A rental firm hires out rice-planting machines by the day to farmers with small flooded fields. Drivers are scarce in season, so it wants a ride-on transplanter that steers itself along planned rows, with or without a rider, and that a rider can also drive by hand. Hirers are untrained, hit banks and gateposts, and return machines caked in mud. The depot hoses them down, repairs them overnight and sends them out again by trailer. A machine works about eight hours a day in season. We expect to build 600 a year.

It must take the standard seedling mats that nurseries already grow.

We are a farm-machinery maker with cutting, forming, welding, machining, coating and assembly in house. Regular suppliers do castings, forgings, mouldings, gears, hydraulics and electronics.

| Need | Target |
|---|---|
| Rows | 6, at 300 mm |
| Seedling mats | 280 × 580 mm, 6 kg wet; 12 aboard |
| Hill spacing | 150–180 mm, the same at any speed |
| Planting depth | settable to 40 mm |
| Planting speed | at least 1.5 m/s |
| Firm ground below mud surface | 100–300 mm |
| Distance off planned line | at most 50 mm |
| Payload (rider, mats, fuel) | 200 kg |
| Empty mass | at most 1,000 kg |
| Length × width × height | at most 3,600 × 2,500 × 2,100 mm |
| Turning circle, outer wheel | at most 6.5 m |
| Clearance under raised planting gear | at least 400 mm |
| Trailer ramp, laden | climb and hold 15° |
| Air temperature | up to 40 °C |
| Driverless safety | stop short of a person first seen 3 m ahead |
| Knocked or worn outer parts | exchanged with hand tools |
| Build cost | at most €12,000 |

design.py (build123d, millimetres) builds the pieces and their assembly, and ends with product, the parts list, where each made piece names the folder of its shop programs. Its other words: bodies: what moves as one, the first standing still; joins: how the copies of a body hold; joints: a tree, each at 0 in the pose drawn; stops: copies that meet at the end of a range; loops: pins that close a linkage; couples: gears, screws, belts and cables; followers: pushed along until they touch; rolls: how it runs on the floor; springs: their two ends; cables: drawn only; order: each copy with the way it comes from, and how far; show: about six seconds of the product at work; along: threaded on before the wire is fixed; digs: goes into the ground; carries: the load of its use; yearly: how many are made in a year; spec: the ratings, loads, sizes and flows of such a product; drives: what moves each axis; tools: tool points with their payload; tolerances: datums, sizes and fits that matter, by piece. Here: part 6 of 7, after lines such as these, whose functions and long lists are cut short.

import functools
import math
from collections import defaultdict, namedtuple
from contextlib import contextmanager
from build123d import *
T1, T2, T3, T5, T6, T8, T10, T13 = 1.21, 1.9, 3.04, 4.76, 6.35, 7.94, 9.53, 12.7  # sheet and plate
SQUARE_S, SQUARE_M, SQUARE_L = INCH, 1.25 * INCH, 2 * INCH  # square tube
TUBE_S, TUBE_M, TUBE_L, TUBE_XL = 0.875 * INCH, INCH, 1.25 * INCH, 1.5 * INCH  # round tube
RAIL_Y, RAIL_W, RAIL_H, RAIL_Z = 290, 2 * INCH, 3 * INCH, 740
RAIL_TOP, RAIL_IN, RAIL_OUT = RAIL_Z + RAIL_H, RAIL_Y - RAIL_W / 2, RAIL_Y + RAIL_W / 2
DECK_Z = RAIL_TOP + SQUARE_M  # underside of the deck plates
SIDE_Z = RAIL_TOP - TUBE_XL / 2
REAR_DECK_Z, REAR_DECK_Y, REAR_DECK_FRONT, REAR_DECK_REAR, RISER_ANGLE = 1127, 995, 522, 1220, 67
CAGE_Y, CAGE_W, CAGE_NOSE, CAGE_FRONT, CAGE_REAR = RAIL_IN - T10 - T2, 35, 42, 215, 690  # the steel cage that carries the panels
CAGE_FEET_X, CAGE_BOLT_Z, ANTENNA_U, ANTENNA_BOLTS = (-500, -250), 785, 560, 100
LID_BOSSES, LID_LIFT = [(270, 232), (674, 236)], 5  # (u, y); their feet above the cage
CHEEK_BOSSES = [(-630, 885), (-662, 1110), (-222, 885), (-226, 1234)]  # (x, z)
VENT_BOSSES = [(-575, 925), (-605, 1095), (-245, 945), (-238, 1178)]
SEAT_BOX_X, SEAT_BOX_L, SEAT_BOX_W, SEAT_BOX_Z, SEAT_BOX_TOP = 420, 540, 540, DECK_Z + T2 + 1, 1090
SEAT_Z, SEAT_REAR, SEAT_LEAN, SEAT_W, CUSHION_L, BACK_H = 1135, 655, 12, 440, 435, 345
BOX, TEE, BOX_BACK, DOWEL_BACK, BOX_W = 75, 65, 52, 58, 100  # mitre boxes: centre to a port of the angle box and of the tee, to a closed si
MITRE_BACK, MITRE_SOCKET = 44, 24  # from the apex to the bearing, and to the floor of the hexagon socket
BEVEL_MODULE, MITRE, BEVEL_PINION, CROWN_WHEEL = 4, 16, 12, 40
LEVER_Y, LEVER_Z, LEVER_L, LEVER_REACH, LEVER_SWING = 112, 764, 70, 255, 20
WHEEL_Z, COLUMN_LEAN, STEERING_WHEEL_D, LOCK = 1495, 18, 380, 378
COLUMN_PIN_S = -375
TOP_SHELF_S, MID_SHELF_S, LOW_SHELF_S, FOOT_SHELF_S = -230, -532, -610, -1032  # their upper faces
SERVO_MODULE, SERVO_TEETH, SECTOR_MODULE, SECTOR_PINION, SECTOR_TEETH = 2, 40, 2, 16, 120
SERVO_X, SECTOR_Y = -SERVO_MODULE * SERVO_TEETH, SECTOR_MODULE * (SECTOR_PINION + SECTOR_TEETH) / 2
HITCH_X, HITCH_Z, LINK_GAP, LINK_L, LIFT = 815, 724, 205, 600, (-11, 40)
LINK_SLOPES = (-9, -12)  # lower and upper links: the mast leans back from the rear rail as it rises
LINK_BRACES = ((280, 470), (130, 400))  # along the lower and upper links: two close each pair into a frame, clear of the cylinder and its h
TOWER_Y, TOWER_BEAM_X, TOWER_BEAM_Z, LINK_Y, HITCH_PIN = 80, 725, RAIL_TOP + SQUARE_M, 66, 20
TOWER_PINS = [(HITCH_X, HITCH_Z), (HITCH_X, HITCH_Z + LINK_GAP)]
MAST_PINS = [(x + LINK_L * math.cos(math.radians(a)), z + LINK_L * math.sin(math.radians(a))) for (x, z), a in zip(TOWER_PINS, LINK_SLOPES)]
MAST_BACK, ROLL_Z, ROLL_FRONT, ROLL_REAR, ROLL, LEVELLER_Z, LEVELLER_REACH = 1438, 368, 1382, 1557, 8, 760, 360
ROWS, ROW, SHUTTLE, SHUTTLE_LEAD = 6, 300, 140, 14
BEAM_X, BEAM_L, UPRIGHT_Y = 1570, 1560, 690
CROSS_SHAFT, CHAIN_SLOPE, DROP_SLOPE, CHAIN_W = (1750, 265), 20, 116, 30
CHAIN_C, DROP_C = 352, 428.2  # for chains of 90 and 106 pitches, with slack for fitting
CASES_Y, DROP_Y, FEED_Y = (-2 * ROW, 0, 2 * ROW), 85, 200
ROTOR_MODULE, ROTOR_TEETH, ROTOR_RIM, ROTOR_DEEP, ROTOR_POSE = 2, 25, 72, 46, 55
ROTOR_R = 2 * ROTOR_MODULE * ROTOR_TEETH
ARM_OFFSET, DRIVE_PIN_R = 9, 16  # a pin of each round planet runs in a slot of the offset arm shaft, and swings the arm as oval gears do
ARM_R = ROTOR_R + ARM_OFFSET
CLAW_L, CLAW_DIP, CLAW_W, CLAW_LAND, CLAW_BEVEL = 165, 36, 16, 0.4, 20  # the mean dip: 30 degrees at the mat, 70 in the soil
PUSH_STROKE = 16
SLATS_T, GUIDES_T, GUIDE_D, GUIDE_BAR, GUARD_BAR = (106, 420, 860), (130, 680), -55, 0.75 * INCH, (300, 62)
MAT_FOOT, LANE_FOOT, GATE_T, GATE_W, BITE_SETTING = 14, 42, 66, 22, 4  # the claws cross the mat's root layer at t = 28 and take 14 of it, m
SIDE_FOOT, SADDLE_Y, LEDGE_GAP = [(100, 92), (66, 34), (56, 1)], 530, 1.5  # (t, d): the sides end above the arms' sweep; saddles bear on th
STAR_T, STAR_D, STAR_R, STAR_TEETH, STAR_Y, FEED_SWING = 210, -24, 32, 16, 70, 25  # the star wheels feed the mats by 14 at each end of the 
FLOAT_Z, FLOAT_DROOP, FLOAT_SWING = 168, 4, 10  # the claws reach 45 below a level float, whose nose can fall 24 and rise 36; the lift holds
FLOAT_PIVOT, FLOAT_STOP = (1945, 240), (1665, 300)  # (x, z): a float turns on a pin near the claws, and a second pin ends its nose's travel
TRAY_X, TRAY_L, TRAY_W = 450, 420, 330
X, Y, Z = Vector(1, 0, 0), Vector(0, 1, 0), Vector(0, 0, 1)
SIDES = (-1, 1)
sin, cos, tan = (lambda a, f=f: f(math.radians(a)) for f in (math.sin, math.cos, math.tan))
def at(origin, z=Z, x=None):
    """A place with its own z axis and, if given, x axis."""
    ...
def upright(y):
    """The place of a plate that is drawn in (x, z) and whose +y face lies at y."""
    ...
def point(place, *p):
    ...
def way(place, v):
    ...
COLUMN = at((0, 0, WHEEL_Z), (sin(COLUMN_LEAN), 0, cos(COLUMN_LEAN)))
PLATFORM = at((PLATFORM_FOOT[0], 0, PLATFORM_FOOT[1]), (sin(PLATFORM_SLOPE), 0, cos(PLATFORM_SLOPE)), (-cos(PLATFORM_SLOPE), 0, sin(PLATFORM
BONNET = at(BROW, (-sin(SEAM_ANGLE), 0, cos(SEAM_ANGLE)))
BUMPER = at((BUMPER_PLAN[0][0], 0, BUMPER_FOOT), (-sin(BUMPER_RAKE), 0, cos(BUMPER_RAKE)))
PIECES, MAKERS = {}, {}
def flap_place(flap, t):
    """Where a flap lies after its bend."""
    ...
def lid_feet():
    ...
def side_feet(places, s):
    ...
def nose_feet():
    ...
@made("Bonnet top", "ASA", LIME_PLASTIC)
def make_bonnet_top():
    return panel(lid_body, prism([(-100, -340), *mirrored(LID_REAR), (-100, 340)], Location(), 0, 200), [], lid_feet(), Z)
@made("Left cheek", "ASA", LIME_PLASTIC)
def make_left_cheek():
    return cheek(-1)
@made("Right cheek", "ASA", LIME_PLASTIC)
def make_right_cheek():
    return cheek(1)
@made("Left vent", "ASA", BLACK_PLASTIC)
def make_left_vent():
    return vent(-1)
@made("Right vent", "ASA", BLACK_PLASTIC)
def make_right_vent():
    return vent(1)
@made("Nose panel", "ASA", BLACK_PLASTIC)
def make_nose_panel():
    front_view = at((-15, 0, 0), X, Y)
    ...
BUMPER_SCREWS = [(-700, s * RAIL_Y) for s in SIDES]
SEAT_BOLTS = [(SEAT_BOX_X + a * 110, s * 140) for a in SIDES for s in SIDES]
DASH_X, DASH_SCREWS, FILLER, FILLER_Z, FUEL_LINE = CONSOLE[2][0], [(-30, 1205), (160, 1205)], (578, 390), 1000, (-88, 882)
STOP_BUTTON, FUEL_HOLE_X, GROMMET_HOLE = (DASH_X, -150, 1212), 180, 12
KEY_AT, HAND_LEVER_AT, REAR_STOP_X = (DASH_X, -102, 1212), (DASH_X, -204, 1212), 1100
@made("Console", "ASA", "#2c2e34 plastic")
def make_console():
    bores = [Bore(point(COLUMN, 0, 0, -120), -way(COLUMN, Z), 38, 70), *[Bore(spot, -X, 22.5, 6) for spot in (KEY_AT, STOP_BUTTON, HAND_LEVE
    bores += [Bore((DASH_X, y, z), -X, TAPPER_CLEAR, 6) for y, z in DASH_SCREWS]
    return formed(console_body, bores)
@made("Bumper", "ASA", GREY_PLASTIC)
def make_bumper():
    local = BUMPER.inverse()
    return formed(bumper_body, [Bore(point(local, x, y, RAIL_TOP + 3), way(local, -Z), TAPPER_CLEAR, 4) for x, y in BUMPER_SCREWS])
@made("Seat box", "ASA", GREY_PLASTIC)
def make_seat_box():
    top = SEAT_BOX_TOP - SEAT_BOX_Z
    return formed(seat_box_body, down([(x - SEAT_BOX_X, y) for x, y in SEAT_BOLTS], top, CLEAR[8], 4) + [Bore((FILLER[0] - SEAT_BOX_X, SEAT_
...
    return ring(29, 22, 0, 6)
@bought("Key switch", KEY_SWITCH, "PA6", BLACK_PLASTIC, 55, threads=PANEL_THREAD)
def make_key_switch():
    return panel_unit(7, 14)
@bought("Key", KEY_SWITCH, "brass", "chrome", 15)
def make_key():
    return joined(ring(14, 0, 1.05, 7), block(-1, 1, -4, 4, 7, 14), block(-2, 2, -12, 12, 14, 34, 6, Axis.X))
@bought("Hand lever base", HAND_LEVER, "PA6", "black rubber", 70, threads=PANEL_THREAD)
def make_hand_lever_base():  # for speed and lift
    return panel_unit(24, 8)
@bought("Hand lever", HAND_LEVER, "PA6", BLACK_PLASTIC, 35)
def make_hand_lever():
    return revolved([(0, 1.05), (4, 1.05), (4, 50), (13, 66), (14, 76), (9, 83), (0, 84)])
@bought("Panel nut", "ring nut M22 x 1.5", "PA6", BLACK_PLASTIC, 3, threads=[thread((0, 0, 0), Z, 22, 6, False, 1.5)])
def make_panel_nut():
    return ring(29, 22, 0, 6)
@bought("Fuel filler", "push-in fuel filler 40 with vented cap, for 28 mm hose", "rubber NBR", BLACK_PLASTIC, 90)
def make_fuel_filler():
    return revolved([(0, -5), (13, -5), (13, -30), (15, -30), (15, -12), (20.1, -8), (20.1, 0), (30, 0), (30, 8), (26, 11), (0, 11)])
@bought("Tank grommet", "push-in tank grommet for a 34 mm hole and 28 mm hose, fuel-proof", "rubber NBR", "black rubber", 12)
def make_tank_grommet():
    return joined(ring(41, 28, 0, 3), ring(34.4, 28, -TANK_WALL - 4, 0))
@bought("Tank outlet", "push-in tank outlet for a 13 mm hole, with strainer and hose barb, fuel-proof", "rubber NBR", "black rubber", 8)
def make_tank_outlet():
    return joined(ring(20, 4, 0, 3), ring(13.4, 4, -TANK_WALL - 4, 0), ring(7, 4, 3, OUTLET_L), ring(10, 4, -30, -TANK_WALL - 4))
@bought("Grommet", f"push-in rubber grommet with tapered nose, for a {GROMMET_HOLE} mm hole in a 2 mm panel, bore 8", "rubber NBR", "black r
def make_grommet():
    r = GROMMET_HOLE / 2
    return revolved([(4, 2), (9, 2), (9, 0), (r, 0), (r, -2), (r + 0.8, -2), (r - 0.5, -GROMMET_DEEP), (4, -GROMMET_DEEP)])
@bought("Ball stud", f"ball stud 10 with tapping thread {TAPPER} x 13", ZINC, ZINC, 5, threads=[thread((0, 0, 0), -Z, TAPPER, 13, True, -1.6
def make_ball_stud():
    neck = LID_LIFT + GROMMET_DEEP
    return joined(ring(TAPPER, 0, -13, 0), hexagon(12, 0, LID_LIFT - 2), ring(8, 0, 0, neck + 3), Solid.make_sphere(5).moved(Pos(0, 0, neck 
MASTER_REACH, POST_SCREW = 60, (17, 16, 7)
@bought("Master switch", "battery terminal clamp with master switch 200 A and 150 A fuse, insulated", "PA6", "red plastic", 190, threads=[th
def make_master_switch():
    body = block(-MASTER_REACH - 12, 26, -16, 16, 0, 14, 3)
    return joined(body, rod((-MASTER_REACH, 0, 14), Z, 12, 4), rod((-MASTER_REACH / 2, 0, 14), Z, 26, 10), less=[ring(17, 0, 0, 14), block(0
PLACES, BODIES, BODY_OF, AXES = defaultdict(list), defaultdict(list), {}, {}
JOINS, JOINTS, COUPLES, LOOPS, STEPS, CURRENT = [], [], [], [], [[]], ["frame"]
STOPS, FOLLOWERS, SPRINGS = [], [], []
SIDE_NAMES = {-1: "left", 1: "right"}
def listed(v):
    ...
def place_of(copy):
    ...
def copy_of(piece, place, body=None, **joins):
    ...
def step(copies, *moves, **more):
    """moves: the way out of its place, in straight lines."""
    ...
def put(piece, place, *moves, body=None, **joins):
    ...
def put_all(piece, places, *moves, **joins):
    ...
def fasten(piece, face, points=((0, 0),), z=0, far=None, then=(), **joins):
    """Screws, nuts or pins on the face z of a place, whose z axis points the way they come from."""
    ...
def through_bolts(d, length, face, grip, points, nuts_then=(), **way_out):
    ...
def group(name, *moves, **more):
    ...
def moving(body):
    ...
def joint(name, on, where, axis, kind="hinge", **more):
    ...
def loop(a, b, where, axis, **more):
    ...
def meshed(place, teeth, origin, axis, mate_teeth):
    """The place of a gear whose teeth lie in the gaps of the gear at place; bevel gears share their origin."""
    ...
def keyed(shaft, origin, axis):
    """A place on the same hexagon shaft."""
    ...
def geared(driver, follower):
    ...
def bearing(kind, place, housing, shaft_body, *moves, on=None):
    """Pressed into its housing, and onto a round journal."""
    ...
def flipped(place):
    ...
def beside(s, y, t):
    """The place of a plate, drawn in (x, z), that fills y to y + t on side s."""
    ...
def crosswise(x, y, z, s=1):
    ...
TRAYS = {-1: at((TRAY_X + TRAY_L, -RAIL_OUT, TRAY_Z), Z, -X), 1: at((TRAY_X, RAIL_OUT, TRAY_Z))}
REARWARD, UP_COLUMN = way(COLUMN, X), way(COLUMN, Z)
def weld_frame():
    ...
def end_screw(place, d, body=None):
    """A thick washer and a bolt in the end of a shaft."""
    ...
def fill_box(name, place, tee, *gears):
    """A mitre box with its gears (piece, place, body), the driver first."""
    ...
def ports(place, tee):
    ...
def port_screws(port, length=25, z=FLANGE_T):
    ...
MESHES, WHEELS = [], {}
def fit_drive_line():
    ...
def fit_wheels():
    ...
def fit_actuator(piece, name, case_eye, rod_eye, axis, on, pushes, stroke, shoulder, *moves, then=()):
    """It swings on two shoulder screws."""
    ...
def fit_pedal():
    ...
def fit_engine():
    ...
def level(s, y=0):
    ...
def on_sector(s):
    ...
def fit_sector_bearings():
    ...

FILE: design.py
def fit_steering():
    with moving("sector"):
        put("Sector spacer", on_sector(UPPER_BEARING_S + 17), UP_COLUMN * 5, REARWARD * 100)
        wheel, *_ = [put("Sector", on_sector(SECTOR_S + k * T10), REARWARD * 110, UP_COLUMN * 15, REARWARD * 50) for k in range(SECTOR_PLATES)]
        with group("sector shaft", -UP_COLUMN * 560):
            put("Sector shaft", on_sector(PITMAN_S - T13 + FLOAT_PLAY))
            put("Wheel spacer", on_sector(PITMAN_S), -UP_COLUMN * 60)
            put("Pitman arm", level(PITMAN_S - T13, SECTOR_Y), -UP_COLUMN * 30)
            end_screw(flipped(on_sector(PITMAN_S - T13)), 10)
        put("Hub washer", on_sector(SECTOR_S + SECTOR_W), REARWARD * 100)
        head = fasten(bolt(10, 25), on_sector(SECTOR_S + SECTOR_W + T5), far=70)
        put("Sensor magnet", on_sector(SECTOR_S + SECTOR_W + T5 + HEX_HEADS[10][1]), UP_COLUMN * 40, glue=head)
    put("Angle sensor", level(MID_SHELF_S, SECTOR_Y), UP_COLUMN * 40)
    fasten(screw(4, 12), level(MID_SHELF_S + 4, SECTOR_Y), [(x, 0) for x in both([SENSOR_BOLTS / 2])], far=32, then=[REARWARD * 150])
    pinion = put("Steering pinion", COLUMN * Rot(0, 0, 180 / SECTOR_PINION), UP_COLUMN * 430, body="steering")
    step([copy_of("Booster", level(MID_SHELF_S)), copy_of("Booster rotor", level(MID_SHELF_S), "steering")], UP_COLUMN * 32, REARWARD * 150)
    fasten(screw(8, 20), level(MID_SHELF_S + 12), [(0, y) for y in both([BOOSTER_BOLTS / 2])])
    put(grooved_pin(8, 40), at(point(COLUMN, -20, 0, BOOSTER_PIN_S), REARWARD), REARWARD * 80, body="steering", press=pinion)
    servo = meshed(COLUMN, SERVO_TEETH, point(COLUMN, SERVO_X, 0, TOP_SHELF_S - T8), UP_COLUMN, SERVO_TEETH)
    step([copy_of("Steering servo", COLUMN * Pos(SERVO_X, 0, TOP_SHELF_S - T8)), copy_of("Servo shaft", servo, "servo")], -UP_COLUMN * 42, -REARWARD * 90)
    fasten(screw(5, 16), level(TOP_SHELF_S), SERVO_BOLTS)
    with moving("servo"):
        servo_gear = put("Servo gear", servo * Pos(0, 0, SERVO_SHOULDER), UP_COLUMN * 40)
        put("Servo washer", servo * Pos(0, 0, SERVO_SHOULDER + SERVO_GEAR_W), UP_COLUMN * 20)
        fasten(screw(5, 12), servo, z=SERVO_SHOULDER + SERVO_GEAR_W + T3)
    put(bush(35, 39, 12, (47, 2)), level(TOP_SHELF_S), UP_COLUMN * 40, UP_COLUMN * 10, press="Top shelf-1")
    column_gear = put("Column gear", COLUMN, UP_COLUMN * 50, body="steering")
    joint("steering", "frame", COLUMN.position, UP_COLUMN, range=[-LOCK, LOCK])
    STOPS.extend({"joint": "steering", "at": s * LOCK, "between": [wheel, "Stand spine-1"]} for s in SIDES)
    joint("servo", "frame", servo.position, UP_COLUMN)
    joint("sector", "frame", on_sector(SECTOR_S).position, UP_COLUMN)
    MESHES.extend([(column_gear, servo_gear), (pinion, wheel)])
    for s in SIDES:
        name, (inner, outer) = f"{SIDE_NAMES[s]} tie rod", tie_rod_balls(s)
        along, ends = (outer - inner).normalized(), [(inner, UP_COLUMN * -s, "sector"), (outer, Z * -s, f"{SIDE_NAMES[s]} kingpin")]
        tip = inner + along * (((outer - inner).length - tie_rod(s).how["length"]) / 2)
        for ball, up, body in ends:
            put("Ball spacer", at(ball + up * 8, up), -up * 30, body=body)
        with moving(name), group(name, Z * s * 12, X * s * 50, *[-Y * 160] * (s > 0), -Z * 200):
            put(name.capitalize(), at(tip, along))
            for (ball, up, body), outward, face in zip(ends, (-along, along), (tip, inner + outer - tip)):
                with group(f"{name} end at the {body}", outward * 40):
                    step([copy_of("Rod end", at(ball, outward, up.cross(outward))), copy_of("Rod end ball", at(ball, up), body)])
                    put("Jam nut", at(face, outward), -outward * 40)
        for ball, up, body in ends:
            with moving(body):
                put("Ball spacer", at(ball - up * 8, -up), -up * 30)
                fasten(bolt(12, 45), at(ball - up * BALL_UP, -up))
        joint(name, "sector", inner, along, "ball")
        loop(name, ends[1][2], outer, Z, type="ball")


# ---------------------------------------------------------------- hitch and planting unit
LINK_WAYS = [Vector(cos(a), 0, sin(a)) for a in LINK_SLOPES]


def hitch_pin(centre, body, spacers):
    start = at(centre - Y * (TOWER_Y + T8), Y)
    with moving(body):
        for y in [1 - LINK_Y - 0.5, CYLINDER_EYE / 2 + 0.5] * spacers:
            put("Pin spacer", at(centre + Y * y, Y), X * spacers * 80 * (1 if body == "mast" else -1))
        pin = put("Hitch pin", start, -Y * 200)
        put(circlip(HITCH_PIN), start * Pos(0, 0, PIN_GRIP), Y * 20, snap=pin)


def eye_cheek(y, lug):
    put("Eye cheek", at((LEVELLER_FACE + FORK_W - T5, y, LEVELLER_Z), X, Z), X * 30, weld=lug)


def fit_hitch():
    front, rear = [[Vector(x, 0, z) for x, z in pins] for pins in (TOWER_PINS, MAST_PINS)]
    for pivot, along, name, stations in zip(front, LINK_WAYS, ("hitch", "upper links"), LINK_BRACES):
        with moving(name), group(name, along * 600):
            braces = put_all("Link brace", [at(pivot + along * station - Y * LINK_Y, Y, along) for station in stations])
            for s in SIDES:
                place = at(pivot + Y * s * LINK_Y, Y * s, along)
                link = put("Link", place, Y * s * 30, weld=braces)
                fasten(bush(HITCH_PIN, 25, 12), place, [(0, 0), (LINK_L, 0)], T13 - 0.35, 20, press=link)
    diagonal = rear[1] - front[0]
    step([copy_of("Lift cylinder", at(front[0], -Y, diagonal), "cylinder"), copy_of("Piston rod", at(rear[1], -Y, diagonal), "piston")], diagonal)
    hitch_pin(front[0], "frame", 1)
    hitch_pin(front[1], "frame", 0)
    with moving("mast"), group("mast", X * 120):
        tube = put("Roll tube", at((ROLL_FRONT, 0, ROLL_Z), X, Y))
        webs = [put("Roll plate", at((x, 0, ROLL_Z), X, Y), X * move, weld=tube) for x, move in ((ROLL_FRONT + 8, -40), (MAST_FOOT - 18, 60))]
        cheeks = [put("Mast plate", beside(s, TOWER_Y, T8), Y * s * 30, weld=webs) for s in SIDES]
        eye_cheek(0, put("Mast tie", at((LEVELLER_FACE - T10, 0, LEVELLER_Z), X, Y), X * 40, weld=cheeks))
        for x, a in ((ROLL_FRONT, -1), (ROLL_REAR, 1)):
            put("Roll bush", at((x, 0, ROLL_Z), X * a), X * a * 50, press=tube)
    hitch_pin(rear[0], "mast", 0)
    hitch_pin(rear[1], "mast", 1)
    valve = Pos(sum(x for x, _ in VALVE_BOLTS) / 2, 0, VALVE_BOLTS[0][1]) * upright(-TOWER_Y - T8)
    put("Lift valve", valve, -Y * 100)
    fasten(screw(6, 55), upright(-TOWER_Y - T8 - 48), VALVE_BOLTS)
    put("Oil tank", Location(), -Z * 2, X * 12, -Z * 22, X * 200)
    fasten(screw(6, 12), flipped(Pos(0, -LUG_Y, LEVER_Z - 4)), [(x, 0) for x in OIL_LUGS_X])
    put("Oil cooler", Location(), Z * 5, X * 500)
    fasten(screw(6, 12), Pos(COOLER_X, -LUG_Y, LEVER_Z + T10 + 4), [(x, 0) for x in both([COOLER_FEET])])
    joint("hitch", "frame", front[0], -Y, range=list(LIFT))
    joint("upper links", "frame", front[1], -Y)
    joint("mast", "hitch", rear[0], -Y)
    loop("mast", "upper links", rear[1], Y)
    joint("cylinder", "frame", front[0], -Y)
    joint("piston", "cylinder", rear[1], diagonal, "slide", range=[round(CYLINDER_CLOSED - diagonal.length), round(CYLINDER_CLOSED + CYLINDER_STROKE - diagonal.length)])
    loop("piston", "mast", rear[1], Y)


def fit_cardan():
    along = (CARDAN_REAR - CARDAN_FRONT).normalized()
    arm = Y.cross(along).normalized()
    step([copy_of("Cardan yoke", at(CARDAN_FRONT, -X, Y), "power take-off"), copy_of("Cardan cross", at(CARDAN_FRONT, Y.cross(arm), Y), "front cross"), copy_of("Cardan tube", at(CARDAN_FRONT, along, arm), "cardan tube"),
          copy_of("Cardan shaft", at(CARDAN_REAR, -along, arm), "cardan shaft"), copy_of("Cardan cross", at(CARDAN_REAR, Y.cross(arm), Y), "rear cross"), copy_of("Cardan yoke", at(CARDAN_REAR, X, Y), "planting"),
          copy_of("Inner cardan guard", at(CARDAN_FRONT, along, arm), "cardan tube"), copy_of("Outer cardan guard", at(CARDAN_REAR, -along, arm), "cardan shaft")], X * 60, Y * 25, X * 1040)
    joint("front cross", "power take-off", CARDAN_FRONT, Y)
    joint("cardan tube", "front cross", CARDAN_FRONT, arm)
    joint("cardan shaft", "cardan tube", (CARDAN_FRONT + CARDAN_REAR) / 2, along, "slide", range=[-80, 80])
    joint("rear cross", "cardan shaft", CARDAN_REAR, arm)
    for s in SIDES:
        loop("rear cross", "planting", CARDAN_REAR + Y * s * TRUNNION, Y)


def yoke_pin(yoke_copy):
    place = place_of(yoke_copy) * Pos(0, 0, YOKE_L - STUB_PIN + YOKE_FROM)
    put(grooved_pin(8, 40), at(place.position - Z * 20), -Z * 60, body=BODY_OF[yoke_copy], press=yoke_copy)


def chain_case(name, y, shafts, bracket_side, drop=False):
    """shafts: (body, place) at the cross shaft and at the far end, from which the drop case is driven."""
    slope, c, casting = (DROP_SLOPE, DROP_C, "Drop case half") if drop else (CHAIN_SLOPE, CHAIN_C, "Chain case half")
    along, slack = Vector(cos(slope), 0, sin(slope)), -1 if drop else 1
    halves = {s: at((CROSS_SHAFT[0], y, CROSS_SHAFT[1]), Y * s, along) for s in SIDES}
    ends = [(body, keyed(shaft, halves[1].position + along * c * k, Y)) for k, (body, shaft) in enumerate(shafts)][::slack]

    def half(s, quills):
        case = put(casting, halves[s])
        return case, [bearing("Quill bearing", keyed(place, place.position + Y * s * QUILL_AT, Y * s), case, body, -Y * s * 40, on=quill)[1] for (body, place), quill in zip(ends, quills)]

    with group(name, X * 60, Vector(300, 0, -300)) if drop else group(name, X * 300):
        case, rings = half(-1, [None, None])
        (drive, first), (follows, second) = ends
        wheels = [put(piece, place, Y * 60, body=body, press=inner) for piece, (body, place), inner in zip(("Driving sprocket", "Drop sprocket" if drop else "Driven sprocket"), ends, rings)]
        belt = copy_of("Drop chain" if drop else "Chain", at(first.position, Y, second.position - first.position))
        step([belt], in_place="wound")  # laid round its sprockets and closed by its link
        blade = halves[slack] * Pos(*blade_pin(c, 1))
        put(dowel(6, 26), blade * Pos(0, 0, -13), Y * 40)
        put("Chain tensioner", blade, Y * 40)
        fasten(grooved_pin(DOWEL_D, DOWEL_L, True), halves[1], [(c / 2, side) for side in both([CHAIN_LUG_Y])], -DOWEL_L / 2, press=case)
        with group(f"{name} lid", Y * 40):
            half(1, wheels)
        for s in SIDES:
            fasten(screw(6, 20), halves[s], chain_lugs(c, 1), 12)
    BRACKET_FACES.append(halves[bracket_side])
    COUPLES.append({"follows": follows, "drive": drive, "between": wheels[::-1], "belt": belt})
    return {s: place * Pos(c, 0, 0) for s, place in halves.items()}


BRACKET_FACES = []


def heading(angle):
    return Vector(cos(angle), 0, sin(angle))


def build_arm(name, s, arm, cam):
    """arm: on the arm's axis in the chain case's middle, with x to the claw's tip."""
    out, ahead, rod_body = way(arm, Z), way(arm, X), f"{name} push rod"
    on_rod = lambda x: at(point(arm, x, s * ROD_Y, ROW / 2), ahead, out)
    case = put(f"{SIDE_NAMES[s].capitalize()} planting arm", arm * Pos(0, 0, ARM_FROM))
    spring = put("Push spring", on_rod(SPRING_X), ahead * 70)
    push_rod = put("Push rod", on_rod(0), ahead * 110, body=rod_body)
    buffer = put("Rod buffer", on_rod(BEAK - GLAND_IN - BUFFER_T), ahead * 100, press=case)
    put("Rod gland", on_rod(BEAK), ahead * 100)
    follower = put(dowel(FOLLOWER_D, 26), arm * Pos(FOLLOWER_X, s * ROD_Y, ROTOR_END + TRACK_W + END_PLAY), -out * 45, body=rod_body, press=push_rod)
    put("Arm seal", flipped(arm * Pos(0, 0, ARM_FROM + 8)), -out * 20, press=case)
    claw = at(point(arm, 0, s * CLAW_SEAT, ROW / 2), way(arm, Y) * s, ahead)
    with moving(rod_body):
        tip = at(on_rod(ROD_TIP).position, ahead, way(claw, Z))
        put("Pusher", tip, ahead * 20)
        fasten(pan_head(5, 10, 9.5, 3.7), tip, z=T3)
    put("Claw", claw, way(claw, Z) * 60)
    fasten(screw(5, 10), claw, [(x, 0) for x in CLAW_SCREWS], T3)
    joint(rod_body, name, on_rod(SPRING_X).position, ahead, "slide", range=[-1, PUSH_STROKE])
    STOPS.append({"joint": rod_body, "at": PUSH_STROKE, "between": [push_rod, buffer]})
    FOLLOWERS.append({"joint": rod_body, "between": [follower, cam], "toward": 1})
    SPRINGS.append({"copy": spring, "from": [name, listed(on_rod(SPRING_X).position)], "to": [rod_body, listed(on_rod(ROD_COLLAR).position)]})


def build_rotor(name, shaft_body, s, sun_place, shaft):
    """A fixed sun and two idlers keep both planets at one bearing while the case turns, and the planets' pins swing the arms."""
    out = Y * s
    centre = keyed(shaft, sun_place.position, out)
    rim = centre * Pos(0, 0, ROTOR_RIM)
    sun = put("Sun gear", sun_place, out * 110)
    fasten(screw(6, 16), sun_place, BOSS_HOLES[::2], CHAIN_W + 5, 16)
    with moving(shaft_body):
        put("Rotor spacer", centre * Pos(0, 0, 25), out * 110)
        with group(name, out * 80):
            case = put("Rotor case", rim)
            for k, a in enumerate(SIDES):
                arm_body, outward = f"{name} arm {k + 1}", way(centre, X) * a
                axis = at(centre.position + outward * ARM_R, out, outward)
                slot = at(axis.position, out, heading(DRIVE_PIN_WAY) * DRIVE_PIN_R - outward * ARM_OFFSET)
                sleeve = put(bush(ARM_SHAFT_D, 20, 40), flipped(axis * Pos(0, 0, DISC_BACK + END_PLAY)), out * 50, press=case)
                put("Seal track", axis * Pos(0, 0, ROTOR_END), out * 30, press=sleeve)
                cam = put("Push cam", at(point(axis, 0, 0, ROTOR_END + TRACK_W + T6 * (s > 0)), -Y, outward), out * 20, press=sleeve)
                put(grooved_pin(5, 30), axis * Pos(-CAM_PIN_R, 0, ROTOR_END + TRACK_W + T6 - 30), out * 40, press=case)
                with moving(arm_body):
                    arm_shaft = put("Arm shaft", slot, -out * 120)
                    with group(arm_body, out * 70):
                        build_arm(arm_body, s, slot * Rot(0, 0, s * (DRIVE_PIN_WAY - CLAW_DIP - 180)), cam)
                    put(grooved_pin(5, 30), at(point(slot, -15, 0, ARM_PIN_AT), way(slot, X)), way(slot, X) * 50, press=arm_shaft)
                joint(arm_body, shaft_body, point(axis, 0, 0, ROTOR_END), -Y)
                loop(arm_body, f"{name} planet {k + 1}", point(centre, a * ROTOR_R, 0, DISC_FACE + 3) + heading(DRIVE_PIN_WAY) * DRIVE_PIN_R, Y, type="slot", along=listed(way(slot, X)))
            with group(f"{name} cover", -out * 50):
                cover = put("Rotor cover", flipped(rim))
                put("Rotor seal", flipped(rim) * Pos(0, 0, COVER_NOSE - 8), -out * 20, press=cover)
                for k, a in enumerate(SIDES):
                    idler_body, planet_body = f"{name} idler {k + 1}", f"{name} planet {k + 1}"
                    planet_place = at(point(centre, a * ROTOR_R, 0, 0), out, -heading(DRIVE_PIN_WAY))
                    for r, length in ((ROTOR_R / 2, 40), (ROTOR_R, 24)):
                        put(dowel(AXLE_PIN, length), rim * Pos(a * r, 0, 0.5 - COVER_BOSS), out * 30, press=cover)
                    idler = put("Rotor gear", meshed(sun_place, ROTOR_TEETH, point(centre, a * ROTOR_R / 2, 0, 0), out, ROTOR_TEETH), out * 40, body=idler_body)
                    with moving(planet_body), group(planet_body, out * 40):
                        planet = put("Rotor gear", planet_place)
                        put(dowel(8, 16), planet_place * Pos(-DRIVE_PIN_R, 0, ROTOR_GEARS[0]), out * 20, press=planet)
                    for body, gear in ((idler_body, idler), (planet_body, planet)):
                        joint(body, shaft_body, point(place_of(gear), 0, 0, sum(ROTOR_GEARS) / 2), -Y)
                    COUPLES.append({"follows": idler_body, "drive": shaft_body, "ratio": 1, "between": [idler, sun], "planet": True})
                    COUPLES.append({"follows": planet_body, "drive": idler_body, "ratio": -1, "between": [planet, idler]})
            fasten(screw(6, 20), flipped(rim), ROTOR_LUGS, 7)
        end_screw(centre * Pos(0, 0, ROTOR_END), 8)


UP_SLOPE, OFF_SLOPE = way(PLATFORM, X), way(PLATFORM, Z)


def platform_spot(t, y, d):
    return point(PLATFORM, t, 0, d) + Y * y


def flange_unit(place, body, journal, t):
    step([copy_of("Flange unit", place), copy_of("Flange unit ring", place, body, press=journal)], way(place, Z) * 60)  # the ring is locked by its own set screws
    through_bolts(10, 35, place * Pos(0, 0, 11), 11 + t, [(x, 0) for x in both([UNIT_BOLTS / 2])])


def fit_mat_feed():
    on_shaft = lambda y, s=1, x=UP_SLOPE: at(platform_spot(STAR_T, y, STAR_D), Y * s, x)
    with moving("mat feed"), group("mat feed", -OFF_SLOPE * 120):
        tube = put("Star shaft", on_shaft(-STAR_SHAFT_Y))
        for y in sorted((row + dy for row in rows() for dy in both([STAR_Y])), key=abs):
            put("Star wheel", on_shaft(y - T3 / 2), Y * math.copysign(STAR_SHAFT_Y + 10 - abs(y), y), weld=tube)
        stubs = [put("Star stub", on_shaft(s * STAR_SHAFT_Y, s), Y * s * 30, weld=tube) for s in SIDES]
    for s, stub in zip(SIDES, stubs):
        flange_unit(on_shaft(s * (PLATFORM_Y + T3), s), "mat feed", stub, T3)
    with moving("mat feed"), group("feed collar", Y * 40):
        middle = on_shaft(SPRAG_Y, x=-OFF_SLOPE)
        collar = put("Feed collar", middle)
        bearing("One-way bearing", middle * Pos(0, 0, -7), collar, "mat feed", Y * 30, on=stubs[1])
        pin = put(dowel(8, 32), middle * at((FEED_PIN_R, 0, 0), -X), -OFF_SLOPE * 30, press=collar)
    joint("mat feed", "shuttle", on_shaft(PLATFORM_Y).position, Y)
    FOLLOWERS.append({"joint": "mat feed", "between": [pin, "Feed track-1", "Return bar-1"], "pushed": True})


def build_platform():
    for s, upright_copy in ((-1, "Left upright-1"), (1, "Right upright-1")):
        put_all(bush(GUIDE_BAR + 0.15, 23, 12, (30, 2)), [at(platform_spot(t, s * UNIT_Y, GUIDE_D), Y * s) for t in GUIDES_T], Y * s * 30, press=upright_copy)
    joint("shuttle", "levelling", platform_spot(GUIDES_T[0], 0, GUIDE_D), Y, "slide", range=[-SHUTTLE, SHUTTLE])
    with moving("shuttle"):
        put_all("Guide bar", [at(platform_spot(t, -PLATFORM_Y, GUIDE_D), Y) for t in GUIDES_T], -Y * 1700)
        with group("platform", OFF_SLOPE * 60, Z * 600):
            slats = [copy_of("Slat", PLATFORM * at((t, PLATFORM_Y, -SQUARE_S / 2), -Y, X)) for t in SLATS_T]
            put("Left platform side", at(platform_spot(0, -PLATFORM_Y, 0), -Y, UP_SLOPE), weld=slats)
            step(slats, Y * 50)
            put("Right platform side", at(platform_spot(0, PLATFORM_Y, 0), Y, UP_SLOPE), Y * 50, weld=slats)
            put("Shuttle bracket", at(platform_spot(0, NUT_Y, 0), Y, UP_SLOPE), -OFF_SLOPE * 50, weld=slats[1])
            for piece, carried in (("Lower saddle", slats[:1]), ("Upper saddle", slats[1:])):
                put_all(piece, [at(platform_spot(0, y - T5 / 2, 0), Y, UP_SLOPE) for y in both([SADDLE_Y])], -OFF_SLOPE * 50, weld=carried)
            fit_mat_feed()
            lanes = [at(platform_spot(0, y, 0), OFF_SLOPE, UP_SLOPE) for y in rows()]
            put_all("Lane", lanes, OFF_SLOPE * 120)
            put_all("Lane extension", [lane * Pos(0, 0, T1) for lane in lanes], OFF_SLOPE * 120)
            for t, slat, face in zip(SLATS_T, slats, (T1, T1, T1 + T2)):
                fasten("Flush rivet", PLATFORM, [(t, y) for y in rows()], face, crimp=slat)
            with group("mat bar", OFF_SLOPE * 80):
                bar = put("Mat bar", at(platform_spot(GUARD_BAR[0], -PLATFORM_Y, GUARD_BAR[1]), Y))
                put_all("Mat holder", [lane * Pos(0, y, 0) for lane in lanes for y in both([STAR_Y])], -OFF_SLOPE * 30, weld=bar)
        for s in SIDES:
            fasten(bolt(8, 20), at(platform_spot(0, s * PLATFORM_Y, 0), Y * s, UP_SLOPE), [(t, s * d) for t, d in bar_places()], T3)
        fasten(shoulder_screw(10), at(platform_spot(FEED_T, NUT_Y, FEED_D), Y, UP_SLOPE), [(x, 0) for x in both([NUT_BOLTS / 2])], far=25)
    COUPLES.append({"follows": "shuttle", "drive": "feed shaft", "ratio": SHUTTLE_LEAD / 360, "between": ["Shuttle nut-1", "Shuttle screw-1"], "unit": True})


def fit_guide_rail():
    faces = [(-UNIT_Y, -1), (GATE_STAY_Y, -1), (UNIT_Y, 1)]
    swing = 30  # the return bar is hooked under the feed track, and the rail swung down
    hook = {"at": listed(platform_spot(STAR_T - 36, 0, RETURN_D + T5)), "axis": listed(-Y), "angle": swing}
    with group("guide rail", (OFF_SLOPE * sin(swing) - UP_SLOPE * cos(swing)) * 110, OFF_SLOPE * 200, turn=hook):
        rail = put("Guide rail", at(platform_spot(GATE_T, -GATE_L / 2, LEDGE_D - SQUARE_M / 2), Y, UP_SLOPE))
        put_all("Ledge", [PLATFORM * Pos(0, (k - ROWS / 2) * ROW, LEDGE_D) for k in range(ROWS + 1)], OFF_SLOPE * 30, weld=rail)
        put_all("Rail tab", [at(platform_spot(0, y + T8 * (s < 0) * s, 0), Y, UP_SLOPE) for y, s in faces], -OFF_SLOPE * 30, weld=rail)
        put("Return bar", at(platform_spot(STAR_T, SPRAG_Y, RETURN_D + T5), -OFF_SLOPE, UP_SLOPE), UP_SLOPE * 30, weld=rail)
    for y, s in faces:
        put_all(bolt(8, 16), [at(platform_spot(t, y + s * T8, d), Y * s) for t, d in GATE_BOLTS], Y * s * 20)


def pivot_pin(face, t):
    """A collar, bolted on a plate of that thickness."""
    collar = put("Pivot collar", face, way(face, Z) * 30)
    head = fasten(screw(8, 25), face, z=COLLAR_L, far=64)
    fasten(nut(8), flipped(face), z=t, far=16)
    return collar, head


def fit_float(k, y):
    name, hanging, (x, z) = f"float {k + 1}", float_place(0, y), FLOAT_PIVOT
    with moving(name):
        with group(name, -Z * 140):
            body = put("Float", hanging)
            for piece, seat, spots, t, length in (("Float shoe", hanging * SHOE_ON_FLOAT, SHOE_SCREWS, T3, 20), ("Nose guide", hanging * GUIDE_ON_FLOAT, NOSE_GUIDE_SCREWS, T5, 25)):
                fasten("Rivet nut", seat, spots, -RIVET_NUT_HEAD, 30, crimp=body)
                fitting = put(piece, seat, way(seat, Z) * 30)
                fasten(screw(6, length), seat, spots, t)
        for s in SIDES[::-1]:
            face = at((x, y + s * (CHAIN_W - SHOE_PLAY), z), Y * s, X)
            _, head = pivot_pin(face, T3)
            if y == 0 and s < 0:
                put("Sensor magnet", face * Pos(0, 0, COLLAR_L + 8), -Y * 40, glue=head)
    stop, _ = pivot_pin(at((FLOAT_STOP[0], y + NOSE_GUIDE_Y - SHOE_PLAY, FLOAT_STOP[1]), Y, X), T5)
    joint(name, "levelling", (x, y, z), Y, range=[0, FLOAT_SWING], holds_by="load")
    STOPS.extend({"joint": name, "at": end, "between": [fitting, stop]} for end in (0, FLOAT_SWING))


DEPTH_SENSOR = at((FLOAT_PIVOT[0], -(CHAIN_W + T5 + SENSOR_OFF), FLOAT_PIVOT[1]), -Y, X)


def build_planter():
    beam = put("Beam", at((BEAM_X + BEAM_W / 2, -BEAM_L / 2, ROLL_Z), Y, X))
    put("Roll pin", at((BEAM_X, 0, ROLL_Z), -X), -X * 80, weld=beam)  # welded to both walls
    uprights = [put(f"{SIDE_NAMES[s].capitalize()} upright", beside(s, UPRIGHT_Y, T8), Z * 100, weld=beam) for s in SIDES]
    brace = put("Upright brace", crosswise(BRACE_AT[0], -UPRIGHT_Y, BRACE_AT[1]), Z * 100, weld=uprights)
    eye_cheek(LEVELLER_Y, put("Leveller lug", at((BRACE_AT[0] + SQUARE_M / 2, LEVELLER_Y, LEVELLER_Z), X, Y), X * 30, weld=brace))
    put("Feed plate", beside(1, FEED_Y - TEE - T8, T8), Z * 60, weld=beam)
    put("Drop bracket", beside(1, DROP_Y + CHAIN_W, T5), X * 60, weld=beam)
    bracket_sides = [1, -1, -1]
    for y in CASES_Y:
        put("Float leg", upright(y + NOSE_GUIDE_Y - SHOE_PLAY), -Z * 60, weld=beam)
        put_all("Case bracket", [Pos(0, y, 0) * beside(s, CHAIN_W, T5) for s in SIDES], X * 60, weld=beam)
    put("Sensor bracket", DEPTH_SENSOR * Pos(0, 0, -T5), -Y * 30, -Z * 100, weld="Case bracket-3")
    put("Rail stay", upright(GATE_STAY_Y + T8), X * 60, weld=beam)
    put("Feed track", at(platform_spot(STAR_T, SPRAG_Y, STAR_D - FEED_TRACK_R), -OFF_SLOPE, UP_SLOPE), Y * 30, weld=uprights[1])

    apex = Vector(FEED_AT[0], FEED_Y, FEED_AT[1])
    box, stub = at(apex, -Z, -X), at(apex, -X, Y)
    right, front, left = ports(box, True)
    feed = meshed(stub, MITRE, apex, -Y, MITRE)
    with group("feed box", -OFF_SLOPE * 200):
        tee = fill_box("feed box", box, True, ("Input mitre gear", stub, "planting"), ("Through mitre gear", feed, "feed shaft"))
        put("Distance ring", left, -Y * 20)
        with group("input carrier", -X * 100):
            bearing("Gear bearing", stub * Pos(0, 0, TEE + CARRIER_L - 17), put("Input carrier", front), "planting", -X * 30, on="Input mitre gear-1")
        port_screws(front)
        put(circlip(35), stub * Pos(0, 0, TEE + CARRIER_L), -X * 60, body="planting", snap="Input mitre gear-1")
        rings = bearing("Gear bearing", flipped(feed) * Pos(0, 0, MITRE_BACK), tee, "feed shaft", Y * 40)
        put("Flange", right, Y * 30)
        port_screws(right)
        step([copy_of("Shuttle screw", flipped(feed), "feed shaft", press=rings[1]), copy_of("Shuttle nut", at((FEED_AT[0], NUT_Y, FEED_AT[1]), Y, UP_SLOPE), "shuttle")], Y * 60)
    port_screws(left, 20, T8)
    flange_unit(at((FEED_AT[0], UNIT_Y, FEED_AT[1]), Y, UP_SLOPE), "feed shaft", "Shuttle screw-1", T8)

    cross = at((CROSS_SHAFT[0], 0, CROSS_SHAFT[1]), Y, X)
    top = chain_case("drop case", DROP_Y, [("cross shaft", cross), ("feed shaft", feed)], 1, drop=True)[-1]
    put("Feed shaft", keyed(feed, (FEED_AT[0], DROP_Y - CHAIN_W + FLOAT_PLAY, FEED_AT[1]), Y), -Y * 300, body="feed shaft")
    put("Case cap", top * Pos(0, 0, CHAIN_W), -Y * 30)
    fasten(screw(6, 16), top, BOSS_HOLES[::2], CHAIN_W + T5)
    fit_guide_rail()
    for k, (y, side) in enumerate(zip(CASES_Y, bracket_sides)):
        name = f"rotor shaft {k + 1}"
        shaft = at((ROTOR_AT[0], y, ROTOR_AT[1]), Y, Vector(cos(ROTOR_POSE), 0, sin(ROTOR_POSE)))
        suns = chain_case(f"chain case {k + 1}", y, [("cross shaft", cross), (name, shaft)], side)
        put("Rotor shaft", shaft * Pos(0, 0, FLOAT_PLAY - ROTOR_END), -Y * 200, body=name)
        joint(name, "levelling", shaft.position, -Y)
        for j, s in enumerate(SIDES):
            build_rotor(f"rotor {2 * k + j + 1}", name, s, suns[s], shaft)
    put("Cross shaft", cross * Pos(0, 0, FLOAT_PLAY - CROSS_Y), -Y * 1300, body="cross shaft")
    for s in SIDES:
        end_screw(keyed(cross, cross.position + Y * s * CROSS_Y, Y * s), 8, "cross shaft")
    for face in BRACKET_FACES:  # the shaft has lined the cases up
        fasten(screw(6, 16), face, BOSS_HOLES, CHAIN_W + T5)
    for k, y in enumerate(CASES_Y):
        for s in SIDES:
            fasten(screw(6, 16), at((CASE_MIDDLE[0], y, CASE_MIDDLE[1]), Y * s), z=CHAIN_W + T5)
        fit_float(k, y)
    put("Angle sensor", DEPTH_SENSOR, -Y * 26)
    fasten(screw(4, 12), DEPTH_SENSOR, [(x, 0) for x in both([SENSOR_BOLTS / 2])], 4)
    joint("planting", "levelling", apex, X)
    joint("feed shaft", "levelling", apex, -Y)
    joint("cross shaft", "levelling", cross.position, -Y)
    build_platform()


LEVELLER_Y, LEVELLER_FACE = -LEVELLER_REACH, BRACE_AT[0] + SQUARE_M / 2 + T10


def fit_planter():
    fit_cardan()
    yoke_pin("Cardan yoke-1")
    with moving("levelling"):
        with group("planting unit", X * 300):
            build_planter()
        tip = at((ROLL_FRONT - 3.3, 0, ROLL_Z), -X)
        put("Roll washer", tip, -X * 20)
        fasten(bolt(10, 25), tip, z=T8)
    yoke_pin("Cardan yoke-2")
    joint("levelling", "mast", (ROLL_REAR, 0, ROLL_Z), X, range=[-ROLL, ROLL])  # the controller centres it as the unit is lifted
    fit_actuator("Roll actuator", "roll actuator", Vector(LEVELLER_FACE, LEVELLER_Y, LEVELLER_Z), Vector(LEVELLER_FACE, 0, LEVELLER_Z), X, "levelling", "mast", 150, FORK_W, -Z * 100, -Y * 130, -Z * 600, then=[-Y * 250, -Z * 700])


# ---------------------------------------------------------------- electrics, decks and panels
def on_tray(s, x, y, z=0):
    return TRAYS[s] * Pos(x, y, T6 + z)

def fit_battery():
    """It goes in under the rear deck, behind the rear hoop's front leg."""
    way_out, spot = (-Y * 300, X * 130, -Y * 500), on_tray(-1, *BATTERY_AT)
    battery = put("Battery", spot, *way_out)
    put("Battery clamp", spot * Pos(0, 0, BATTERY_LEDGE), Z * 228, *way_out)
    fasten(screw(6, 12), on_tray(-1, 0, 0, T2), BATTERY_BOLTS)
    post = spot * Pos(*POSTS[1], BATTERY[2])
    put("Master switch", post, Z * 20, -Y * 100, clamp=battery)
    fasten(screw(6, 25), post * at(POST_SCREW, Y))


def fit_electrics():
    for name, (spot, _) in UNITS.items():
        put(name, on_tray(1, *spot), Z * 80)
        fasten(screw(5, 10), on_tray(1, 0, 0, 3), unit_bolts(name))
    put("Radar", RADAR_FACE, -X * 60)
    fasten(screw(5, 10), RADAR_FACE, RADAR_SCREWS, 5)
    put("Horn", flipped(RADAR_FACE * Pos(0, -HORN_DROP, -T5)), X * 12, Z * 45, Y * 70, Z * 700)
    floor = on_tray(1, *BOX_AT)
    with group("control box", Z * 80):
        put("Control box", floor)
        for a in SIDES:
            wall = floor * at((a * CONTROL_L / 2, 0, GLAND_Z), X * a, Y * a)
            for y in GLANDS:
                fasten("Supply gland" if (a, y) == (1, GLANDS[-1]) else "Gland", wall, [(y, 0)], far=14)
            fasten("Gland nut", flipped(wall), [(y, 0) for y in GLANDS], CONTROL_WALL)
    fasten(screw(5, 10), floor, CONTROL_BOLTS, 3)
    put("Control board", floor * Pos(0, 0, BOARD_UP), Z * 70)
    fasten(pan_head(3, 6, 5.6, 2.4), floor, BOARD_HOLES, BOARD_UP + BOARD_T, 60)
    put("Control lid", floor * Pos(0, 0, CONTROL_H), Z * 40)
    fasten(screw(4, 12), floor, LID_SCREWS, CONTROL_H + LID_T)


def stop_button(face, t, *nut_moves):
    step([copy_of("Stop button", face), copy_of("Stop button head", face)], way(face, Z) * 70)
    put("Stop button nut", flipped(face) * Pos(0, 0, t), *nut_moves)


REAR_STOP = at((REAR_STOP_X, REAR_DECK_Y + 2 * T3, REAR_DECK_Z - T3 - REAR_SKIRT / 2), Y)


def fit_decks():
    deck = Pos(0, 0, DECK_Z + T2)
    for s in SIDES:
        put(f"{SIDE_NAMES[s].capitalize()} deck", Pos(0, 0, DECK_Z), *([Z * 92, Y * 130] if s > 0 else []), Z * 1100)
    put("Middle deck", Pos(0, 0, DECK_Z), Z * 15, -Y * 385, -X * 180, Z * 1000)
    fasten(tapper(13), deck, [(x, s * y) for x, y in DECK_SCREWS + MID_DECK_SCREWS for s in SIDES])
    top = put("Rear deck", Pos(0, 0, REAR_DECK_Z), Z * 1100)
    fasten(tapper(13), Pos(0, 0, REAR_DECK_Z + T3), [(x, s * y) for x, y in REAR_DECK_SCREWS for s in SIDES])
    put_all("Deck nosing", [Pos(REAR_DECK_FRONT, y, REAR_DECK_Z + T3) for y in both([NOSING_Y])], Z * 60)
    fasten(tapper(13), Pos(0, 0, REAR_DECK_Z + 2 * T3), nosing_screws())
    stop_button(REAR_STOP, T3, -Y * 100, -Z * 400)
    put("Fuel filler", Pos(*FILLER, REAR_DECK_Z + T3), Z * 50, press=top)


def on_tank(spot, out):
    """On the tank's wall, which leans in above and below its middle."""
    return at(Vector(spot) - out * ((abs(spot[2] - TANK_Z) - 10) * tan(TANK_DRAFT)), out)


TANK_OUTLET = on_tank((TANK_X - TANK_L / 2, *FUEL_LINE), -X)


def fit_seat():
    deck = Pos(0, 0, DECK_Z + T2)
    put("Grommet", deck * Pos(FUEL_HOLE_X, FUEL_LINE[0], 0), Z * 20, snap="Middle deck-1")
    with group("fuel tank", Z * 400):
        tank = put("Fuel tank", Pos(TANK_X, 0, TANK_Z))
        put("Tank grommet", on_tank((FILLER[0], TANK_W / 2, FILLER_Z), Y), Y * 20, press=tank)
        put("Tank outlet", TANK_OUTLET, -X * 50, press=tank)
    put("Tank strap", deck * Pos(TANK_X, 0, TANK_H) * Rot(0, 0, 90), Z * 400)
    fasten(tapper(16), deck, [(x, 0) for x in STRAP_SCREWS_X], T2)
    with group("seat", Z * 400):
        bridge = deck * Pos(BRIDGE_X, 0, BRIDGE_H)
        fasten(weld_nut(8), deck, BRIDGE_BOLTS, T5, weld=put("Seat bridge", bridge))
        put("Seat box", Pos(SEAT_BOX_X, 0, SEAT_BOX_Z), Z * 300)
        base = Pos(SEAT_REAR, 0, SEAT_Z)
        with group("seat pads", Z * 50):
            pan_copy = put("Seat pan", base)
            put_all("Seat spacer", [Pos(x, y, SEAT_BOX_TOP) for x, y in SEAT_BOLTS], -Z * 30, weld=pan_copy)
            switch = flipped(base * Pos(SEAT_SWITCH_X, 0, 0))
            put("Seat switch", switch, -Z * 60)
            fasten(screw(4, 12), switch, SEAT_SWITCH_SCREWS, 7.5)
            put("Seat cushion", base * Pos(0, 0, T5), Z * 30, -X * 200, glue=pan_copy)
            back = base * flap_place(SEAT_FLAP, T5) * at((150, 62, T5), Z, Y)
            put("Seat back", back, way(back, X) * 400, glue=pan_copy)
        fasten(bolt(8, 20), flipped(Pos(0, 0, bridge.position.Z)), SEAT_BOLTS)
    for x, y in BRIDGE_BOLTS:
        fasten(bolt(8, 16), flipped(Pos(x, y, DECK_Z)), then=[-Y * math.copysign(140, y), -Z * 700])


def panel_screws(feet, direction):
    put_all(tapper(13), [BONNET * at(foot - direction * T2, -direction) for foot in feet], way(BONNET, -direction) * 20)


def fit_console():
    put("Console", Location(), X * 300)
    fasten(pan_head(5, 10, 9.5, 3.7), at((DASH_X, 0, 0), X, Y), DASH_SCREWS)
    with moving("steering"):
        column = put("Column", level(COLUMN_FOOT_S), UP_COLUMN * 300)
        put(grooved_pin(6, 36), at(point(COLUMN, 0, -18, COLUMN_PIN_S), Y), -Y * 300, press=column)
        put("Column sleeve", level(SERVO_GEAR_S + SERVO_GEAR_W), UP_COLUMN * 160)
    stop_button(at(STOP_BUTTON, X, Y), 3, -X * 300)
    for spot, pieces in ((KEY_AT, ("Key switch", "Key")), (HAND_LEVER_AT, ("Hand lever base", "Hand lever"))):
        step([copy_of(piece, at(spot, X, Y)) for piece in pieces], X * 70)
        put("Panel nut", flipped(at(spot, X, Y)) * Pos(0, 0, 3), -X * 300)


def fit_bonnet():
    up_bonnet, forward = way(BONNET, Z), way(BONNET, -X)
    with group("bonnet", Z * 700):
        top = put("Cage top", BONNET * Pos(0, 0, CAGE_W))
        for s, cage in [(s, put("Cage side", beside(s, CAGE_Y, T2), Y * s * 30, weld=top)) for s in SIDES]:
            put_all("Clinch nut", [at((x, s * CAGE_Y, CAGE_BOLT_Z), -Y * s) for x in CAGE_FEET_X], -Y * s * 20, press=cage)
        put("Radiator seal", Location(), -Y * 20, glue="Cage side-2")
        put("Headlamp bar", BONNET, -up_bonnet * 5, -forward * 110, -up_bonnet * 400)
        fasten(screw(5, 12), BONNET * at((CAGE_NOSE - T2, 0, LAMP_SCREWS[1]), -X, Y), [(y, 0) for y in both([LAMP_SCREWS[0]])])
        mast = BONNET * Pos(ANTENNA_U, 0, CAGE_W)
        put("Antenna", mast * Pos(0, 0, T2), up_bonnet * 40)
        fasten(screw(5, 12), flipped(mast), [(0, y) for y in both([ANTENNA_BOLTS / 2])])
        for s in SIDES:
            for part, bosses in (("cheek", CHEEK_BOSSES), ("vent", VENT_BOSSES)):
                put(f"{SIDE_NAMES[s].capitalize()} {part}", BONNET, Y * s * 330)
                panel_screws(side_feet(bosses, s), Y * s)
        put("Nose panel", BONNET, forward * 4, -X * 200)
        panel_screws(nose_feet(), -X)
        sockets = put_all("Grommet", [BONNET * Pos(foot - Z * LID_LIFT) for foot in lid_feet()], up_bonnet * 20, snap=top)
    for s in SIDES:
        fasten(bolt(6, 70), at((0, s * RAIL_OUT, CAGE_BOLT_Z), Y * s, X), [(x, 0) for x in CAGE_FEET_X])
    with moving("steering"):
        put("Steering wheel", COLUMN, UP_COLUMN * 120)
        end_screw(COLUMN * Pos(0, 0, HUB_S[1]), 8)
    with group("bonnet top", up_bonnet * 25, Z * 80, -Y * 450, -X * 100, Z * 500):  # it pulls off by hand, for oil, coolant and air filter
        put("Bonnet top", BONNET)
        for foot, socket in zip(lid_feet(), sockets):
            put("Ball stud", BONNET * at(foot, -Z), -up_bonnet * 20, snap=socket)


def gusset_places(s, inner, t):
    """For each gusset on side s: the place of a plate that fills inner to inner + t from the side tube's axis, and outward."""
    side = lambda v: Vector(v.X, s * v.Y, v.Z)
    for foot, tail, out in (map(side, vectors) for vectors in gusset_feet()):
        normal = tail.cross(Z)
        yield at(foot + Z * SIDE_Z + out * (inner + (t if normal.dot(out) < 0 else 0)), normal, tail), out


def fit_hoops():
    for s in SIDES:
        gussets = list(gusset_places(s, TUBE_XL / 2 + T10, T8))
        with group(f"{SIDE_NAMES[s]} front hoop", (gussets[0][1] + gussets[1][1]) * 60):
            hoop = put("Front hoop", at((HOOP_FRONT_LEG.X, s * HOOP_FRONT_LEG.Y, 0), Z, (SIDE_WAY.X, s * SIDE_WAY.Y, 0)))
            for place, out in gussets:
                put("Gusset", place, -out * 30, weld=hoop)
            lug = at((HOOP_FRONT_LEG.X, s * HOOP_FRONT_LEG.Y, WORK_LAMP_Z - T5), Z, Y * s)
            put("Lamp lug", lug, Y * s * 30, weld=hoop)
            put("Work lamp", Pos(point(lug, WORK_LAMP_OUT, 0, T5)), Z * 30)
            fasten(bolt(8, 16), flipped(lug * Pos(WORK_LAMP_OUT, 0, 0)))
        for face, out in gusset_places(s, TUBE_XL / 2 + T10 + T8, 0):
            put_all(bolt(8, 16), [at(point(face, *spot, 0), out) for spot in GUSSET_BOLTS], out * 20)


def fit_bumper():
    put("Bumper", BUMPER, Z * 3, -X * 60, Z * 700)
    fasten(pan_head(5, 12, 9.5, 3.7), Pos(0, 0, RAIL_TOP + 3), BUMPER_SCREWS)

def plug_tubes(*pieces, ends=(0, -1)):
    for piece in pieces:
        how = MAKERS[piece]().how
        for k, place in enumerate(PLACES[piece]):
            for end in ends:
                mouth = place * at(how["corners"][end], how["corners"][end] - how["corners"][1 if end == 0 else -2])
                put(tube_plug(how["d"], how["wall"]), mouth, way(mouth, Z) * 16, press=f"{piece}-{k + 1}")


weld_frame()
plug_tubes("Side tube", ends=[-1])
plug_tubes("Riser tube")
fit_sector_bearings()
fit_drive_line()
fit_engine()
fit_pedal()
fit_steering()
fit_hitch()
fit_electrics()
fit_decks()
fit_hoops()
plug_tubes("Front hoop", "Rear hoop", "Rear rail")
fit_bumper()
fit_battery()
fit_console()
fit_seat()
fit_bonnet()
fit_planter()
fit_wheels()
for pair in MESHES:
    geared(*pair)


def copies(piece):
    return [place * MAKERS[piece]() for place in PLACES[piece]]


# ================================================================ cables and hoses
# Supply: 12 V from the 45 Ah battery and the engine's 60 A alternator; loads return by a core of their own cable, to the minus bar in the main relay's box.
#   All of it passes the master switch and its 150 A fuse on the plus post.
#   starter rail, 150 A, 25 mm2 each way: starter and glow plugs behind the engine's own relays, alternator, and the radiator fan (13 A) behind its fuse and thermostat.
#   the oil cooler's fan (6.7 A) has its own pair of 1.5 mm2, with a 10 A fuse at the master switch, and its thermostat.
#   the main relay's box is fed by 25 mm2 each way. Before the relay: the board rail, 15 A fuse. Behind it: the servo rail, 60 A fuse, and the safe rail, 30 A fuse.
#   servo rail, 45 A, 10 mm2: the servo drive, which feeds the steering servo and reads its encoder by one hybrid cable.
#   board rail and safe rail reach the board by 4 x 4 mm2, two cores for the safe rail. There each branch has its fuse; cores are 1 mm2, and 0.5 mm2 in the engine and panel cables.
#   board rail: the 5 V regulator for controller and CAN; 5 A for the lamps (3.3 A); 5 A for navigation computer (which feeds antenna, inertial unit, stop receiver, radar and, by the radar's output, the horn),
#     steering angle sensor, the servo drive's logic, hand lever, key and stop loop: 3 A, and 4.5 A while the horn sounds.
#   safe rail: 7.5 A for governor, stop solenoid, glow relay and brake valve (4.5 A); 10 A for PTO clutch (4 A) and lift valve (2 x 2.5 A); 7.5 A for the side clutches (2 x 3 A);
#     10 A for speed and roll actuators (2 A and 5 A, with their own drivers and potentiometers), the stroke and depth sensors on the roll actuator's cable,
#     and the transmission's bypass valve (1.25 A) on the speed actuator's cable, through the pedal switch.
#   Each other coil has a switch and a diode on the board, which pulses the lift valve's two to meter its flow; all else is on CAN. The key's start contact feeds the start relay, whose switch closes only in neutral.
# In its free travel the pedal opens both contacts of its switch: the bypass valve takes the torque off the wheels at once, and the speed actuator runs to neutral.
# The stop loop runs through the key and both contacts of both stop buttons and of the stop receiver, all in series, to the main relay's coil (0.4 A). Opened, it takes the power from every drive:
#   the engine stops, the PTO clutch opens, the load check holds the lift, and the brake's springs stop and park the machine.
#   The receiver opens it at the hand transmitter's button, when the radio link or the computer's heartbeat is lost, when the radar finds someone within 3 m ahead,
#   and when the rider leaves the seat out of neutral. Driving without a rider is armed from the transmitter, and the horn sounds before the machine moves off.
POWER, HOSE, BEND = 10, 13, 3.2  # diameters; the least radius, in diameters
RED_LEAD, BLACK_LEAD = "red plastic", "black rubber"
CABLES = []


def cable(d, finish, *corners):
    """corners: points on the frame, which are rounded, or (body, point, direction) where it hangs free across a joint."""
    spots = [Vector(c[1] if isinstance(c, tuple) and isinstance(c[0], str) else c) for c in corners]
    through = []
    for k, (corner, spot) in enumerate(zip(corners, spots)):
        ways = [(b - a).normalized() for a, b in zip(spots[max(k - 1, 0):k + 1], spots[max(k - 1, 0) + 1:k + 2])]
        if isinstance(corner, tuple) and isinstance(corner[0], str):
            through.append([corner[0], listed(spot), listed(corner[2])])
        elif len(ways) == 1 or ways[0].get_angle(ways[1]) < 1:
            through.append(["frame", listed(spot), listed(ways[0])])
        else:
            back = BEND * d * tan(ways[0].get_angle(ways[1]) / 2)
            through += [["frame", listed(spot - ways[0] * back), listed(ways[0])], ["frame", listed(spot + ways[1] * back), listed(ways[1])]]
    CABLES.append({"d": d, "finish": finish, "through": through})


def socket(unit, k, z):
    """From a unit's socket straight up to the height z."""
    spot, (_, _, height) = UNITS[unit]
    foot = point(on_tray(1, *spot), *SOCKETS[unit][k], height + SOCKET_H)
    return [foot, Vector(foot.X, foot.Y, z)]


def gland(terminal):
    """From a socket of the board out through its own hole of a gland."""
    x, y, k, core = TERMINALS[terminal]
    dy, dz = GLAND_WAYS[core] if core is not None else (0, 0)
    end, z, floor, reach = math.copysign(1, x), GLAND_Z + dz, on_tray(1, *BOX_AT), 30 if core is None else 20 + 7 * core
    inside = [("frame", point(floor, x, y, BOARD_UP + BOARD_T), Z), ("frame", point(floor, end * (CONTROL_L / 2 - 11), GLANDS[k] + dy, z), X * end)]
    return [*inside, point(floor, end * (CONTROL_L / 2 + GLAND_L + reach), GLANDS[k] + dy, z)]


LOOM_Z, LOOM_TURN, HOSE_Z = RAIL_Z - 6, -150, RAIL_TOP - 12


def loom(start, lane, end_x=LOOM_TURN):
    """Down in front of the control tray, and forward under the right rail."""
    corner, y = start[-1], RAIL_IN + 2 + 6 * lane
    return [*start, (corner.X, corner.Y, LOOM_Z), (corner.X, y, LOOM_Z), (end_x, y, LOOM_Z)]


def riser(start, lane, x, y, z):
    """Out of the loom and up beside the steering stand."""
    return [*loom(start, lane), (x, y, LOOM_Z), (x, y, z)]


def over_tray(unit, k, z, x, y):
    return [*socket(unit, k, z), Vector(TRAY_X + 25, y, z), Vector(x, y, RAIL_TOP)]


def on_stand(x, y, s):
    return point(COLUMN, x, y, s)
